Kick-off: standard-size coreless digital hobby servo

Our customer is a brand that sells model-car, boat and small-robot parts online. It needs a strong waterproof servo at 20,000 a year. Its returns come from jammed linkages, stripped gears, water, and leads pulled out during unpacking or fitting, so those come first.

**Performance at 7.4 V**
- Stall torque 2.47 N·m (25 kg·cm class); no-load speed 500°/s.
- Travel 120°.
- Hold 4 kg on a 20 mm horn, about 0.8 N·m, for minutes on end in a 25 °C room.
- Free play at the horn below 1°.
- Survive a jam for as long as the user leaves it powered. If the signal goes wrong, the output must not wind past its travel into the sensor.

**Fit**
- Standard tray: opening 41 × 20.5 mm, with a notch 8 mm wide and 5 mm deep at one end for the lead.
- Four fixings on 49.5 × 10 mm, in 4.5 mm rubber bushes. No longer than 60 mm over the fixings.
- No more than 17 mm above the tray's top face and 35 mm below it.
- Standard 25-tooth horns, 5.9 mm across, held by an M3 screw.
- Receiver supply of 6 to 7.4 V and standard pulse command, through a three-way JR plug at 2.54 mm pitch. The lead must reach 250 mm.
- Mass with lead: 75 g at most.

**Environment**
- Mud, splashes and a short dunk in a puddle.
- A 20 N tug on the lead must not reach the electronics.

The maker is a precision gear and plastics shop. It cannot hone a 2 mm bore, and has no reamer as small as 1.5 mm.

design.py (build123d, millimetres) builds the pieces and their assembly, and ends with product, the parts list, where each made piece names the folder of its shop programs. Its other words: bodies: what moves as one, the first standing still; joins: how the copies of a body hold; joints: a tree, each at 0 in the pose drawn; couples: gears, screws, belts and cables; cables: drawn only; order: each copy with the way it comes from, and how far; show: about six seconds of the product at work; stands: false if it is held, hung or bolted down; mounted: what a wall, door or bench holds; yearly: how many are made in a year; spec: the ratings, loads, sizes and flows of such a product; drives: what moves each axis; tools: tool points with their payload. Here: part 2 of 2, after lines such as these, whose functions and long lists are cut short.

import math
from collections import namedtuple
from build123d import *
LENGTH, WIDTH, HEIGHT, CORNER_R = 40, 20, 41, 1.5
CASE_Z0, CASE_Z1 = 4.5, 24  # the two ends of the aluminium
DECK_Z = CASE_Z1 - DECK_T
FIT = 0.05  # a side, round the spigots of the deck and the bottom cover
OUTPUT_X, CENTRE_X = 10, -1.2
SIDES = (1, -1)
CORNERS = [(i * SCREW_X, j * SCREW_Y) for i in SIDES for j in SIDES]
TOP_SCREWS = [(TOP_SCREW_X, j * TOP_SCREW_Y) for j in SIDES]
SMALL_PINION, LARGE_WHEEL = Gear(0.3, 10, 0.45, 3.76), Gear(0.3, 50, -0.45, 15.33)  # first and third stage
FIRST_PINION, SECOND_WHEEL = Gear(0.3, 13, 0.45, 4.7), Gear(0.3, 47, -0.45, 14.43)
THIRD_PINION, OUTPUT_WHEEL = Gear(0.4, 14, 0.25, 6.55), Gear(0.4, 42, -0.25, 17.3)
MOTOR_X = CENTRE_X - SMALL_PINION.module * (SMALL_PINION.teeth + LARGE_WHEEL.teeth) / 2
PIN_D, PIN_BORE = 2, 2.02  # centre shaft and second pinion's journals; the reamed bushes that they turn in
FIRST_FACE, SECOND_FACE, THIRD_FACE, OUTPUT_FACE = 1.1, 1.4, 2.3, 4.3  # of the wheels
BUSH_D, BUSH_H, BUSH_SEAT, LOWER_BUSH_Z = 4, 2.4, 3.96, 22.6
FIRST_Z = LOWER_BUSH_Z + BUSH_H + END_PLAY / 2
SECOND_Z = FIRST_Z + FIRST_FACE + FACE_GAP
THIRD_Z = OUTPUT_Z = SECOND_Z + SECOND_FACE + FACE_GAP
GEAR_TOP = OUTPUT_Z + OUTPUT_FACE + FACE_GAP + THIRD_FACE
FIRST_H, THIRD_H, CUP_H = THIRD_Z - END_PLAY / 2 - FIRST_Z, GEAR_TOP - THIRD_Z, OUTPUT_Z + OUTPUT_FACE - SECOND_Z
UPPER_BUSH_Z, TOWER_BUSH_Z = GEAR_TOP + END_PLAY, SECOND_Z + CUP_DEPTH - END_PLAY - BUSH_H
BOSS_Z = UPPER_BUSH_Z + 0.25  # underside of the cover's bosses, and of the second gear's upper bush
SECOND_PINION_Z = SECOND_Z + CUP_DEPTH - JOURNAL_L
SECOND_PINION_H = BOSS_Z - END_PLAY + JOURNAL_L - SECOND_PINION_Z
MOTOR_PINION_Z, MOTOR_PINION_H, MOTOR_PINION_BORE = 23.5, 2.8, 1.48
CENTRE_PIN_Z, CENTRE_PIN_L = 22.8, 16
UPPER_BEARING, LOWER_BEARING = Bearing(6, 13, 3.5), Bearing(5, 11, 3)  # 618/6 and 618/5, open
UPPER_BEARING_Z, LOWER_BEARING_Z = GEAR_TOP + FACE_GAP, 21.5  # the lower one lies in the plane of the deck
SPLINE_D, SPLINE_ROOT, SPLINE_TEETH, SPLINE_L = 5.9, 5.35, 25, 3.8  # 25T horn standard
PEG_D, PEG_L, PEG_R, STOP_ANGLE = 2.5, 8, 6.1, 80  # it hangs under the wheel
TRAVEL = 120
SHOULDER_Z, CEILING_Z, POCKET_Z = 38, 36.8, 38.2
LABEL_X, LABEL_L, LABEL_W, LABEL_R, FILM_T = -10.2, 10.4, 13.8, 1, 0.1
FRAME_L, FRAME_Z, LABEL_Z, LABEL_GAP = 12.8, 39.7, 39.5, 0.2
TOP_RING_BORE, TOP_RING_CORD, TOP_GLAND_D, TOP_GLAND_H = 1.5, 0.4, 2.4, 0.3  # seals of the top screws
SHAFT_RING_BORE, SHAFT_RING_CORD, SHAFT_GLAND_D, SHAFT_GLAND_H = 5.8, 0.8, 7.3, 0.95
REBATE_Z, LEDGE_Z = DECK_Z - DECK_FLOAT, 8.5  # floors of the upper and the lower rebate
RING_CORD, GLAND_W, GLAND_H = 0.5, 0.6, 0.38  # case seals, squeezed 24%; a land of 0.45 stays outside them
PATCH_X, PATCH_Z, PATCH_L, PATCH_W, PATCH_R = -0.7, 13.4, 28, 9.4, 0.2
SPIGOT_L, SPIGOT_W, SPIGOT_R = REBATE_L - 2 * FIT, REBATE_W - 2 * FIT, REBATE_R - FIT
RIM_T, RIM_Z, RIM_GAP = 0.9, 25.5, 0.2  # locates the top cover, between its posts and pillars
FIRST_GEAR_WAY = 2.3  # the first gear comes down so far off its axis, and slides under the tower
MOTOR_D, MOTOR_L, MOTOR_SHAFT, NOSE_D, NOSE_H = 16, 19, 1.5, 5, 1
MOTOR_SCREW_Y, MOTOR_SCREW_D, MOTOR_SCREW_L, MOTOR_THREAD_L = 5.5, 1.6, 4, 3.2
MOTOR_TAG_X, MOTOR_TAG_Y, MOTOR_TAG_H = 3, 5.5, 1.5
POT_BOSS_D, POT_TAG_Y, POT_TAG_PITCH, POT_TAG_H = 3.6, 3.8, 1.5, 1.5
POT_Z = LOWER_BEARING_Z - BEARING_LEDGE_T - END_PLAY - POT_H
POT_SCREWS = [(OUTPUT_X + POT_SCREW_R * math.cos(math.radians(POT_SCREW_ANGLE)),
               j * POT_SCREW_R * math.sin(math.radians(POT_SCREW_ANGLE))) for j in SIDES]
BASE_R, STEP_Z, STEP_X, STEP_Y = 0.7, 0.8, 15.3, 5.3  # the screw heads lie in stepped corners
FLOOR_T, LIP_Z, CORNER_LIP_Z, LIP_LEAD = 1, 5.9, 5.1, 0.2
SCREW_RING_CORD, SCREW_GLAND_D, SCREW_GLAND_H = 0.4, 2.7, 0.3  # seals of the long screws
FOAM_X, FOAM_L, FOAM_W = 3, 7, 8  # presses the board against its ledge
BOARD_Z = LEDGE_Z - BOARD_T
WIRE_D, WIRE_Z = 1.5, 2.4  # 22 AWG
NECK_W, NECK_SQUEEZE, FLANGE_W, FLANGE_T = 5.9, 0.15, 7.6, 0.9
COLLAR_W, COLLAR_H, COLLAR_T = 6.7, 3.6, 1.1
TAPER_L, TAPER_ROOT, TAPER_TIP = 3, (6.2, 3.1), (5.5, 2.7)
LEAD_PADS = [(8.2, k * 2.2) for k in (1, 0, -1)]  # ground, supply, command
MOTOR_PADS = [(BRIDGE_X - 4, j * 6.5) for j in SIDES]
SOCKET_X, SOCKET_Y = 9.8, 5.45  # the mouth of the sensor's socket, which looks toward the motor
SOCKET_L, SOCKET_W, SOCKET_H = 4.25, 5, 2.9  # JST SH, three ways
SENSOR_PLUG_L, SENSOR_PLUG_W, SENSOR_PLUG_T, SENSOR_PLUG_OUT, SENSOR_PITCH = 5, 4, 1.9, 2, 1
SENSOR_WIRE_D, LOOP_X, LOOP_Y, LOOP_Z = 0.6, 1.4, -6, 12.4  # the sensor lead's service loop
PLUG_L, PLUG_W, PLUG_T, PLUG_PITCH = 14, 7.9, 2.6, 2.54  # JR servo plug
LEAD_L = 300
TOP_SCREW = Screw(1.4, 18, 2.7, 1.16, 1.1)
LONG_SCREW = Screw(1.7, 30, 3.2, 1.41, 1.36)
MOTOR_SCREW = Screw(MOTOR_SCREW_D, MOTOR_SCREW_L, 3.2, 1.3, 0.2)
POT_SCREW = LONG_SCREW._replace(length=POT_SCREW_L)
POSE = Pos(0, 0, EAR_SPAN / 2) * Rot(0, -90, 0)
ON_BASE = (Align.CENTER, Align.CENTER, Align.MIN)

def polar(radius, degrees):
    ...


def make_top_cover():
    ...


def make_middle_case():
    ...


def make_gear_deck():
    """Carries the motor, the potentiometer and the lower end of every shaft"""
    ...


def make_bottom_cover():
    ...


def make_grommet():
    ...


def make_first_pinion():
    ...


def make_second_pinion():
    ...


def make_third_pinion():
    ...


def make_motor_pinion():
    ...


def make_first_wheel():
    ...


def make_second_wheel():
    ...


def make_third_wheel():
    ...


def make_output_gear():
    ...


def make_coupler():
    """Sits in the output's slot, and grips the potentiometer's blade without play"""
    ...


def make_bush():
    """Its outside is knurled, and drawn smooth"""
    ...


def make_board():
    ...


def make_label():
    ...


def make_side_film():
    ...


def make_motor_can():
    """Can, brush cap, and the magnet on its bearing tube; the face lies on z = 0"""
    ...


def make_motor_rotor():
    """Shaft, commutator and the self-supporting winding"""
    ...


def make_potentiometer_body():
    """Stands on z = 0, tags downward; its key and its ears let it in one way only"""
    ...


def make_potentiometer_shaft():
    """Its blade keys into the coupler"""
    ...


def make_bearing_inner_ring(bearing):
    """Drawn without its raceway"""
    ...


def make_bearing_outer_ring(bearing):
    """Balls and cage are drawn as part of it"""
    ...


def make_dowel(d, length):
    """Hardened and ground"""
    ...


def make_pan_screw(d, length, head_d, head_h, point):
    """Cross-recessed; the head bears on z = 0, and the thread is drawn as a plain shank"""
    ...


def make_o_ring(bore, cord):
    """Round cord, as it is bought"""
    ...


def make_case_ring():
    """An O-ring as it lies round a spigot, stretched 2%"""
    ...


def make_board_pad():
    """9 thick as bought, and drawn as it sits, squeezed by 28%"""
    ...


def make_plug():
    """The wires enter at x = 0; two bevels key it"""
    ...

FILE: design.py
def sensor_plug_section(play=0.0):
    """Across the sensor's plug; two bevels key it"""
    with BuildSketch(Plane.YZ) as outline:
        with Locations((0, SOCKET_H / 2)):
            Rectangle(SENSOR_PLUG_W + 2 * play, SENSOR_PLUG_T + 2 * play)
        chamfer(outline.vertices().group_by(Axis.Y)[-1], 0.4)
    return outline.sketch


def make_sensor_socket():
    """Its mouth lies at x = 0; drawn without its contacts"""
    with BuildPart() as socket:
        Box(SOCKET_L, SOCKET_W, SOCKET_H, align=(Align.MIN, Align.CENTER, Align.MIN))
        extrude(sensor_plug_section(0.02), SENSOR_PLUG_L - SENSOR_PLUG_OUT, dir=(1, 0, 0), mode=Mode.SUBTRACT)
        with Locations([(SOCKET_L, k * SENSOR_PITCH) for k in (-1, 0, 1)]):  # solder tails
            Box(1.4, 0.2, 0.2, align=ON_BASE)
    return socket.part


def make_sensor_plug():
    """The wires enter at x = 0"""
    with BuildPart() as plug:
        extrude(sensor_plug_section(), SENSOR_PLUG_L, dir=(1, 0, 0))
        with BuildSketch(Plane.YZ):
            with Locations([(k * SENSOR_PITCH, SOCKET_H / 2) for k in (-1, 0, 1)]):
                Rectangle(SENSOR_WIRE_D + 0.1, SENSOR_WIRE_D + 0.1)
        extrude(amount=1.5, mode=Mode.SUBTRACT)
    return plug.part


# ---------------------------------------------------------------- places
def meshed(turn, gear, mate, toward):
    """Angle of mate, which stands in the direction toward from gear, when gear stands at turn."""
    return (toward + 180 + (180 - (turn - toward) * gear.teeth) / mate.teeth) % (360 / mate.teeth)


THIRD_TURN = meshed(0, OUTPUT_WHEEL, THIRD_PINION, 180)
SECOND_TURN = meshed(THIRD_TURN, LARGE_WHEEL, SMALL_PINION, 180)
FIRST_TURN = meshed(SECOND_TURN, SECOND_WHEEL, FIRST_PINION, 0)
MOTOR_TURN = meshed(FIRST_TURN, LARGE_WHEEL, SMALL_PINION, 180)


def place(x, y, z, turn=0, flip=False):
    return POSE * Pos(x, y, z) * Rot(0, 0, turn) * Rot(180 * flip, 0, 0)


def point(x, y, z):
    return [round(v, 3) for v in (POSE * Pos(x, y, z)).position]


def way(x, y, z):
    return [-z, y, x]


ARCH_R, ARCH_LEAN, CROWN_R, FOOT_R, PLUG_X = 30, 28, 30, 14, 60


def lead_course():
    """Points and headings along the middle wire, from the grommet's tip to the floor."""
    x, _, z = point(LENGTH / 2 + COLLAR_T + TAPER_L, 0, WIRE_Z)
    c, s = polar(1, ARCH_LEAN)
    x1, z1, floor = x + ARCH_R * (1 - c), z + ARCH_R * s, WIRE_D / 2
    arcs = math.radians(ARCH_LEAN) * ARCH_R + math.radians(180 - ARCH_LEAN) * CROWN_R + math.pi / 2 * FOOT_R
    drop, run = z1 - CROWN_R * s - floor - FOOT_R, x1 + CROWN_R * (1 + c) - FOOT_R - PLUG_X
    rise = (LEAD_L - PLUG_L - arcs - drop - run) / (1 + c + s)
    x2, z2 = x1 + rise * s, z1 + rise * c
    x3, z3 = x2 + CROWN_R * c, z2 - CROWN_R * s
    return [(x, z, 0, 1), (x1, z1, s, c), (x2, z2, s, c), (x3, z3 + CROWN_R, 1, 0), (x3 + CROWN_R, z3, 0, -1),
            (x3 + CROWN_R, floor + FOOT_R, 0, -1), (x3 + CROWN_R - FOOT_R, floor, -1, 0)]


def lead_wire(k, pad, colour):
    """One of the three wires, k places from the middle one, from its pad to the plug."""
    inner_x, bend = SPIGOT_L / 2 - RIM_T - FLANGE_T, BOARD_Z - WIRE_Z
    through = [["frame", point(*pad, BOARD_Z), way(0, 0, -1)], ["frame", point(pad[0] + bend, (pad[1] + 3 * k * WIRE_D) / 4, WIRE_Z), way(1, 0, 0)],
               ["frame", point(inner_x, k * WIRE_D, WIRE_Z), way(1, 0, 0)]]
    through += [["frame", [x, k * WIRE_D, z], [dx, 0, dz]] for x, z, dx, dz in lead_course()]
    through.append(["frame", [PLUG_X - 3, k * PLUG_PITCH, PLUG_T / 2], [-1, 0, 0]])
    return {"d": WIRE_D, "finish": colour + " plastic", "through": through}


def motor_wire(side, pad, colour):
    z = DECK_Z - MOTOR_L - MOTOR_TAG_H + 0.6
    return {"d": 1.1, "finish": colour + " plastic", "through": [
        ["frame", point(MOTOR_X + MOTOR_TAG_X + 0.15, side * MOTOR_TAG_Y, z), way(1, 0, 0)],
        ["frame", point(pad[0] - (BOARD_Z - z), side * (MOTOR_TAG_Y + 0.03), z), way(1, side * 0.1, 0)], ["frame", point(*pad, BOARD_Z), way(0, 0, 1)]]}


def sensor_wire(k, colour):
    """From a tag round the service loop to the plug: about 30 long, so that it is plugged with the board outside the case."""
    tag_x, tag_z, plug_x, plug_z, out = OUTPUT_X + k * POT_TAG_PITCH, POT_Z - POT_TAG_H, SOCKET_X - SENSOR_PLUG_OUT, LEDGE_Z + SOCKET_H / 2, k * SENSOR_PITCH
    middle, bend = (LOOP_X + OUTPUT_X) / 2, tag_z - LOOP_Z
    course = [((tag_x, POT_TAG_Y, tag_z), (0, 0, -1)), ((OUTPUT_X - 0.5 + out, POT_TAG_Y - bend, LOOP_Z), (0, -1, 0)),
              ((OUTPUT_X - 0.5 + out, LOOP_Y / 3, LOOP_Z), (0, -1, 0)), ((middle, LOOP_Y - out, LOOP_Z), (-1, 0, 0)),
              ((LOOP_X - out, LOOP_Y / 3, LOOP_Z), (0, 1, 0)), ((LOOP_X - out, 1, LOOP_Z - 0.5), (0, 1, -0.3)),
              ((plug_x - 1, SOCKET_Y + out, plug_z), (1, 0, 0)), ((plug_x + 1.5, SOCKET_Y + out, plug_z), (1, 0, 0))]
    return {"d": SENSOR_WIRE_D, "finish": colour + " plastic", "through": [["frame", point(*at), way(*heading)] for at, heading in course]}


if __name__ == "__main__":
    bush, case_ring = make_bush(), make_case_ring()
    long_screw, top_screw = make_pan_screw(*LONG_SCREW), make_pan_screw(*TOP_SCREW)
    motor_screw, sensor_screw = make_pan_screw(*MOTOR_SCREW), make_pan_screw(*POT_SCREW)
    screw_ring, top_ring = make_o_ring(LONG_SCREW.d, SCREW_RING_CORD), make_o_ring(TOP_RING_BORE, TOP_RING_CORD)
    bushes = ((CENTRE_X, LOWER_BUSH_Z), (CENTRE_X, UPPER_BUSH_Z), (MOTOR_X, BOSS_Z), (MOTOR_X, TOWER_BUSH_Z))
    shaft_ring_z = UPPER_BEARING_Z + UPPER_BEARING.w + SHAFT_GLAND_H / 2
    assembly = Compound(children=[
        POSE * make_middle_case(),  # Middle case-1
        POSE * make_top_cover(),  # Top cover-1
        POSE * make_bottom_cover(),  # Bottom cover-1
        POSE * make_gear_deck(),  # Gear deck-1
        POSE * make_grommet(),  # Grommet-1
        place(0, 0, BOARD_Z) * make_board(),  # Board-1
        place(FOAM_X, 0, FLOOR_T) * make_board_pad(),  # Board pad-1
        place(SOCKET_X, SOCKET_Y, LEDGE_Z) * make_sensor_socket(),  # Sensor socket-1
        place(SOCKET_X - SENSOR_PLUG_OUT, SOCKET_Y, LEDGE_Z) * make_sensor_plug(),  # Sensor plug-1
        place(OUTPUT_X, 0, LOWER_BEARING_Z) * make_output_gear(),  # Output gear-1
        place(OUTPUT_X, 0, LOWER_BEARING_Z) * make_coupler(),  # Coupler-1
        place(OUTPUT_X + PEG_R, 0, OUTPUT_Z + OUTPUT_FACE - PEG_L) * make_dowel(PEG_D, PEG_L),  # Stop peg-1
        place(CENTRE_X, 0, THIRD_Z, THIRD_TURN) * make_third_pinion(),  # Third pinion-1
        place(CENTRE_X, 0, GEAR_TOP, THIRD_TURN, flip=True) * make_third_wheel(),  # Third wheel-1
        place(MOTOR_X, 0, SECOND_PINION_Z + SECOND_PINION_H, SECOND_TURN, flip=True) * make_second_pinion(),  # Second pinion-1
        place(MOTOR_X, 0, SECOND_Z, SECOND_TURN) * make_second_wheel(),  # Second wheel-1
        place(CENTRE_X, 0, FIRST_Z + FIRST_H, FIRST_TURN, flip=True) * make_first_pinion(),  # First pinion-1
        place(CENTRE_X, 0, FIRST_Z, FIRST_TURN) * make_first_wheel(),  # First wheel-1
        place(MOTOR_X, 0, MOTOR_PINION_Z + MOTOR_PINION_H, MOTOR_TURN, flip=True) * make_motor_pinion(),  # Motor pinion-1
        place(MOTOR_X, 0, DECK_Z) * make_motor_can(),  # Motor can-1
        place(MOTOR_X, 0, DECK_Z) * make_motor_rotor(),  # Motor rotor-1
        place(OUTPUT_X, 0, POT_Z) * make_potentiometer_body(),  # Potentiometer body-1
        place(OUTPUT_X, 0, POT_Z) * make_potentiometer_shaft(),  # Potentiometer shaft-1
        place(CENTRE_X, 0, CENTRE_PIN_Z) * make_dowel(PIN_D, CENTRE_PIN_L),  # Centre shaft-1
        *[place(x, 0, z) * bush for x, z in bushes],  # Bush
        place(OUTPUT_X, 0, UPPER_BEARING_Z) * make_bearing_inner_ring(UPPER_BEARING),  # Bearing inner ring-1
        place(OUTPUT_X, 0, UPPER_BEARING_Z) * make_bearing_outer_ring(UPPER_BEARING),  # Bearing outer ring-1
        place(OUTPUT_X, 0, LOWER_BEARING_Z) * make_bearing_inner_ring(LOWER_BEARING),  # Lower bearing inner ring-1
        place(OUTPUT_X, 0, LOWER_BEARING_Z) * make_bearing_outer_ring(LOWER_BEARING),  # Lower bearing outer ring-1
        place(OUTPUT_X, 0, shaft_ring_z) * make_o_ring(SHAFT_RING_BORE, SHAFT_RING_CORD),  # Shaft seal-1
        *[place(0, 0, z) * case_ring for z in (CASE_Z1 - GLAND_H / 2, CASE_Z0 + GLAND_H / 2)],  # Case seal
        *[place(x, y, STEP_Z + SCREW_GLAND_H / 2) * screw_ring for x, y in CORNERS],  # Screw seal
        *[place(x, y, SHOULDER_Z - TOP_GLAND_H / 2) * top_ring for x, y in TOP_SCREWS],  # Top screw seal
        *[place(x, y, STEP_Z, flip=True) * long_screw for x, y in CORNERS],  # Long screw
        *[place(x, y, SHOULDER_Z, 35) * top_screw for x, y in TOP_SCREWS],  # Top screw
        *[place(MOTOR_X, side * MOTOR_SCREW_Y, CASE_Z1) * motor_screw for side in SIDES],  # Motor screw
        *[place(x, y, POT_Z, flip=True) * sensor_screw for x, y in POT_SCREWS],  # Potentiometer screw
        place(LABEL_X, 0, LABEL_Z) * make_label(),  # Label-1
        place(PATCH_X, -WIDTH / 2, PATCH_Z) * Rot(90, 0, 0) * make_side_film(),  # Side film-1
        Pos(PLUG_X, 0, 0) * Rot(0, 0, 180) * make_plug(),  # Plug-1
    ])

UP, DOWN, ASIDE = way(0, 0, 1), way(0, 0, -1), way(0, -1, 0)
TOUGH_STEEL, STEEL = "alloy steel 42CrMo4", "case-hardening steel 16MnCr5"
NYLON, GEAR_GREY = "PA6-GF30", "#77767c steel"
MOTOR = "coreless DC motor 16 x 19, shaft 1.5, 7.4 V, 1.3 A continuous, 23500 rpm, 1.55 ohm, stall 14.1 mN m at 4.8 A"
POTENTIOMETER = "servo potentiometer 11 mm with two ears and a key, 5k linear, 220 degrees, blade shaft"
# At stall the mesh and a 20 mm horn put at most 345 N on the upper bearing and 210 N on the lower one.
BEARING, SMALL_BEARING = "ball bearing 618/6, open, 6 x 13 x 3.5, C0 440 N", "ball bearing 618/5, open, 5 x 11 x 3, C0 280 N"
CONNECTOR = "JST SH connector, 3 ways at 1.0: side-entry socket and crimp plug"


def copies(name, count):
    return [f"{name}-{k + 1}" for k in range(count)]


def put(names, side=None, travel=None):
    step = {"put": [names] if isinstance(names, str) else names}
    return {**step, "from": side, "travel": travel} if side else step


def dowel(d, length):
    return {"bought": f"hardened dowel pin {d} m6 x {length}, steel, ISO 8734", "material": "hardened steel, 60 HRC", "finish": "ground steel",
            "grams": round(0.00613 * d * d * length, 2)}


def spindle(name, x, z):
    return {"name": name, "type": "hinge", "on": "frame", "moves": name, "at": point(x, 0, z), "axis": UP}


product = {
    "name": "Coreless digital servo, standard size, 25 kg cm",
    "yearly": 20000,
    "pieces": {
        "Middle case": {"folder": "middle_case", "material": "aluminium 6063-T6", "finish": "#ec9618 anodised aluminium"},
        "Top cover": {"folder": "top_cover", "material": NYLON, "finish": "white plastic"},
        "Bottom cover": {"folder": "bottom_cover", "material": NYLON, "finish": "white plastic"},
        "Gear deck": {"folder": "gear_deck", "material": NYLON, "finish": "white plastic"},
        "Grommet": {"folder": "grommet", "material": "TPE", "finish": "black rubber"},
        "Board": {"folder": "board", "material": "FR4", "finish": "red plastic"},
        "Output gear": {"folder": "output_gear", "material": TOUGH_STEEL, "finish": GEAR_GREY},
        "Third pinion": {"folder": "third_pinion", "material": STEEL, "finish": GEAR_GREY},
        "Third wheel": {"folder": "third_wheel", "material": STEEL, "finish": GEAR_GREY},
        "Second pinion": {"folder": "second_pinion", "material": STEEL, "finish": GEAR_GREY},
        "Second wheel": {"folder": "second_wheel", "material": TOUGH_STEEL, "finish": GEAR_GREY},
        "First pinion": {"folder": "first_pinion", "material": STEEL, "finish": GEAR_GREY},
        "First wheel": {"folder": "first_wheel", "material": "aluminium 7075-T6", "finish": "aluminium"},
        "Motor pinion": {"folder": "motor_pinion", "material": "brass C360", "finish": "brass"},
        "Bush": {"folder": "bush", "material": "brass C360", "finish": "brass"},
        "Coupler": {"folder": "coupler", "material": "acetal (POM)", "finish": "white plastic"},
        "Label": {"folder": "label", "material": "PET", "finish": "#c4453c plastic"},
        "Side film": {"folder": "side_film", "material": "PET", "finish": "clear"},
        "Motor can": {"bought": MOTOR, "material": "steel, nickel plated", "finish": "nickel", "grams": 17,
                      "threads": [{"male": False, "d": MOTOR_SCREW_D, "pitch": 0.35, "from": [0, side * MOTOR_SCREW_Y, 0],
                                   "to": [0, side * MOTOR_SCREW_Y, -MOTOR_THREAD_L]} for side in SIDES]},
        "Motor rotor": {"bought": MOTOR, "material": "copper winding on a steel shaft", "finish": "copper", "grams": 3},
        "Potentiometer body": {"bought": POTENTIOMETER, "material": "plastic", "finish": "black plastic", "grams": 0.9},
        "Potentiometer shaft": {"bought": POTENTIOMETER, "material": "brass", "finish": "brass", "grams": 0.3},
        "Sensor socket": {"bought": CONNECTOR, "material": "PA66 and tinned brass", "finish": "white plastic", "grams": 0.08},
        "Sensor plug": {"bought": CONNECTOR, "material": "PA66 and tinned brass", "finish": "white plastic", "grams": 0.04},
        "Bearing inner ring": {"bought": BEARING, "material": "bearing steel", "finish": "steel", "grams": 0.55},
        "Bearing outer ring": {"bought": BEARING, "material": "bearing steel", "finish": "steel", "grams": 1.35},
        "Lower bearing inner ring": {"bought": SMALL_BEARING, "material": "bearing steel", "finish": "steel", "grams": 0.35},
        "Lower bearing outer ring": {"bought": SMALL_BEARING, "material": "bearing steel", "finish": "steel", "grams": 0.85},
        "Centre shaft": dowel(PIN_D, CENTRE_PIN_L),
        "Stop peg": dowel(PEG_D, PEG_L),
        "Shaft seal": {"bought": "ORING 5.8x0.8", "material": "rubber NBR", "finish": "black rubber"},
        "Case seal": {"bought": "O-ring 34 x 0.5, NBR 70", "material": "rubber NBR", "finish": "black rubber", "grams": 0.03},
        "Screw seal": {"bought": "ORING 1.7x0.4", "material": "rubber NBR", "finish": "black rubber"},
        "Top screw seal": {"bought": "ORING 1.5x0.4", "material": "rubber NBR", "finish": "black rubber"},
        "Board pad": {"bought": "self-adhesive foam pad 7 x 8 x 9", "material": "EVA foam", "finish": "black rubber", "grams": 0.04},
        "Long screw": {"bought": "TAPPING 1.7x30", "finish": "nickel"},
        "Top screw": {"bought": "TAPPING 1.4x18", "finish": "nickel"},
        "Motor screw": {"bought": "ISO7045 M1.6x4", "finish": "nickel"},  # with a thread-locking patch
        "Potentiometer screw": {"bought": "TAPPING 1.7x6", "finish": "nickel"},
        "Plug": {"bought": "JR servo plug, 3 crimp sockets at 2.54", "material": "PA66 and brass", "finish": "black plastic", "grams": 0.5},
    },
    "bodies": {
        "frame": ["Middle case-1"],
        "output": ["Output gear-1", "Stop peg-1", "Coupler-1", "Bearing inner ring-1", "Lower bearing inner ring-1", "Potentiometer shaft-1"],
        "third gear": ["Third pinion-1", "Third wheel-1", "Centre shaft-1"],
        "second gear": ["Second pinion-1", "Second wheel-1"],
        "first gear": ["First pinion-1", "First wheel-1"],
        "rotor": ["Motor rotor-1", "Motor pinion-1"],
    },
    # Each wheel is pressed on its pinion's shortened teeth, which carry the torque; one of the two is soft there, and yields.
    "joins": [
        ["Third wheel-1", "Third pinion-1", "press"], ["Second wheel-1", "Second pinion-1", "press"], ["First wheel-1", "First pinion-1", "press"],
        ["Motor pinion-1", "Motor rotor-1", "press"], ["Coupler-1", "Output gear-1", "press"], ["Potentiometer shaft-1", "Coupler-1", "press"],
        ["Stop peg-1", "Output gear-1", "glue"], ["Centre shaft-1", "Third pinion-1", "glue"],  # retaining compound
        ["Lower bearing outer ring-1", "Gear deck-1", "press"], ["Bearing outer ring-1", "Top cover-1", "press"],
        ["Bush-1", "Gear deck-1", "press"], ["Bush-2", "Top cover-1", "press"], ["Bush-3", "Top cover-1", "press"], ["Bush-4", "Gear deck-1", "press"],
        ["Sensor socket-1", "Board-1", "solder"],
        ["Label-1", "Top cover-1", "glue"], ["Side film-1", "Middle case-1", "glue"], ["Board pad-1", "Bottom cover-1", "glue"],
    ],
    # The range is the controller's; the peg meets its lugs STOP_ANGLE either side of neutral.
    "joints": [
        {**spindle("output", OUTPUT_X, UPPER_BEARING_Z), "range": [-TRAVEL / 2, TRAVEL / 2]},
        spindle("third gear", CENTRE_X, THIRD_Z), spindle("second gear", MOTOR_X, SECOND_Z),
        spindle("first gear", CENTRE_X, FIRST_Z), spindle("rotor", MOTOR_X, DECK_Z),
    ],
    "couples": [
        {"follows": "third gear", "drive": "output", "ratio": -OUTPUT_WHEEL.teeth / THIRD_PINION.teeth, "between": ["Third pinion-1", "Output gear-1"]},
        {"follows": "second gear", "drive": "third gear", "ratio": -LARGE_WHEEL.teeth / SMALL_PINION.teeth, "between": ["Second pinion-1", "Third wheel-1"]},
        {"follows": "first gear", "drive": "second gear", "ratio": -SECOND_WHEEL.teeth / FIRST_PINION.teeth, "between": ["First pinion-1", "Second wheel-1"]},
        {"follows": "rotor", "drive": "first gear", "ratio": -LARGE_WHEEL.teeth / SMALL_PINION.teeth, "between": ["Motor pinion-1", "First wheel-1"]},
    ],
    # Lead and bridge leave the motor 4.5 A and 13.3 mN m; 271.2 : 1 makes that 2.47 N m at 68% and 2.7 at 75%, and 520 degrees a second less the drag.
    # Teeth, bushes and bearings run in lithium-soap synthetic grease with MoS2, NLGI 2, which is not drawn
    "drives": [{"joint": "output", "by": ["Motor can-1", "Motor rotor-1"], "rated": 0.8, "peak": 2.47, "speed": 500, "brake": False}],
    # The working load of 8 kg cm, at the 20 mm hole of a horn, which is not drawn
    "tools": [{"on": "Output gear-1", "at": point(OUTPUT_X, -20, HEIGHT + SPLINE_L), "payload_kg": 4}],
    # Supply: 6 to 7.4 V from the receiver, 4.5 A at most, on the red and the brown wire (22 AWG) to J1; cutting it stops the servo.
    # Logic: 3.3 V, 10 mA, from regulator U2 on the board, for controller U1 and the potentiometer.
    # Command: pulses round 1500 us on the orange wire, through R5 to U1, which keeps the target within the range.
    # Motor: bridge Q1 to Q4 (12 A) with gate drivers U3 and U4, through J2 and the two short wires; shunt R1 gives U1 the current. There is no brake.
    # R6 and R7, between each driver's split outputs, give the bridge its dead time.
    # Overload: U1 cuts back to 1.3 A after 1.5 s of stall (or as much heat), and stops the motor while its own sensor reads over 70 C.
    # Potentiometer: 3.3 V, wiper and ground through the three thin wires and the keyed plug to J3; an open wiper reads 0 V, and stops the motor.
    "cables": [
        *[lead_wire(k, pad, colour) for k, pad, colour in zip((1, 0, -1), LEAD_PADS, ("#5a2c33", "#b3201f", "#d4802a"))],
        *[motor_wire(side, pad, colour) for side, pad, colour in zip(SIDES, MOTOR_PADS, ("red", "black"))],
        *[sensor_wire(k, colour) for k, colour in zip((-1, 0, 1), ("black", "white", "red"))],
    ],
    "order": [
        {"group": "first gear", "steps": [put("First wheel-1"), put("First pinion-1", UP, 5)]},
        {"group": "second gear", "steps": [put("Second wheel-1"), put("Second pinion-1", UP, 5)]},
        {"group": "third gear", "steps": [put("Third pinion-1"), put("Third wheel-1", UP, 5), put("Centre shaft-1", UP, 16)]},
        {"group": "output", "steps": [put("Output gear-1"), put("Stop peg-1", DOWN, 14), put("Coupler-1", DOWN, 5)]},
        {"group": "motor", "steps": [put(["Motor can-1", "Motor rotor-1"]), put("Motor pinion-1", UP, 5)]},
        {"group": "top", "steps": [put("Top cover-1"), put(["Bush-2", "Bush-3", "Shaft seal-1"], DOWN, 18),
                                   put(["Bearing outer ring-1", "Bearing inner ring-1"], DOWN, 18)]},
        # The potentiometer comes with its lead and is set to mid-track; U1 stores the exact neutral at the final test.
        {"group": "gearbox", "steps": [
            put("Gear deck-1"), put(["Bush-1", "Bush-4"], UP, 10), put(["Lower bearing outer ring-1", "Lower bearing inner ring-1"], UP, 10),
            put(["Potentiometer body-1", "Potentiometer shaft-1"], DOWN, 10), put(copies("Potentiometer screw", 2), DOWN, 10),
            put("@motor", DOWN, 12), put(copies("Motor screw", 2), UP, 12),
            {"put": ["@first gear"], "path": [way(FIRST_GEAR_WAY, 0, 0), way(0, 0, 10)]},
            put("@second gear", UP, 10), put("@output", UP, 14), put("@third gear", UP, 24),
            put("@top", UP, 24), put(copies("Top screw seal", 2), UP, 6), put(copies("Top screw", 2), UP, 27), put("Case seal-1", DOWN, 25)]},
        # The lead is soldered to the board beforehand, and the sensor is plugged in outside the case; the motor's wires are soldered
        # at its open end. Meanwhile grommet and bottom cover ride further out on the lead, and then slide home along it
        {"group": "board", "steps": [put("Board-1"), put("Sensor socket-1", UP, 10),
                                     {"put": ["Sensor plug-1"], "path": [way(SENSOR_PLUG_OUT - SENSOR_PLUG_L - FIT, 0, 0), way(0, 0, 10)]}]},
        {"group": "bottom", "steps": [put("Bottom cover-1"), put(["Grommet-1", "Board pad-1"], UP, 8), put("Case seal-2", UP, 5), put(copies("Screw seal", 4), DOWN, 3)]},
        put("Middle case-1"), put("@gearbox", UP, 25), put("@board", DOWN, 14), put("@bottom", DOWN, 10), put(copies("Long screw", 4), DOWN, 34),
        put("Label-1", UP, 8), put("Side film-1", ASIDE, 5), put("Plug-1", [0, 0, 1], 10),
    ],
    "show": [
        {"move": {"output": TRAVEL / 2}, "seconds": 1.2}, {"move": {"output": -TRAVEL / 2}, "seconds": 2},
        {"move": {"output": TRAVEL / 4}, "seconds": 1.6}, {"move": {"output": 0}, "seconds": 1.2},
    ],
    "stands": False,
    "mounted": ["Top cover-1"],
    # The 33 W are drawn at stall, for 1.5 s; for good the servo takes 10 W at most, and loses 2.7 W in its motor.
    "spec": {"grams": 65, "volts": 7.4, "watts": 33, "loads": [{"joint": "output", "newton_metres": 2.47}], "mates": [["Output gear-1", "M3"]]},
}
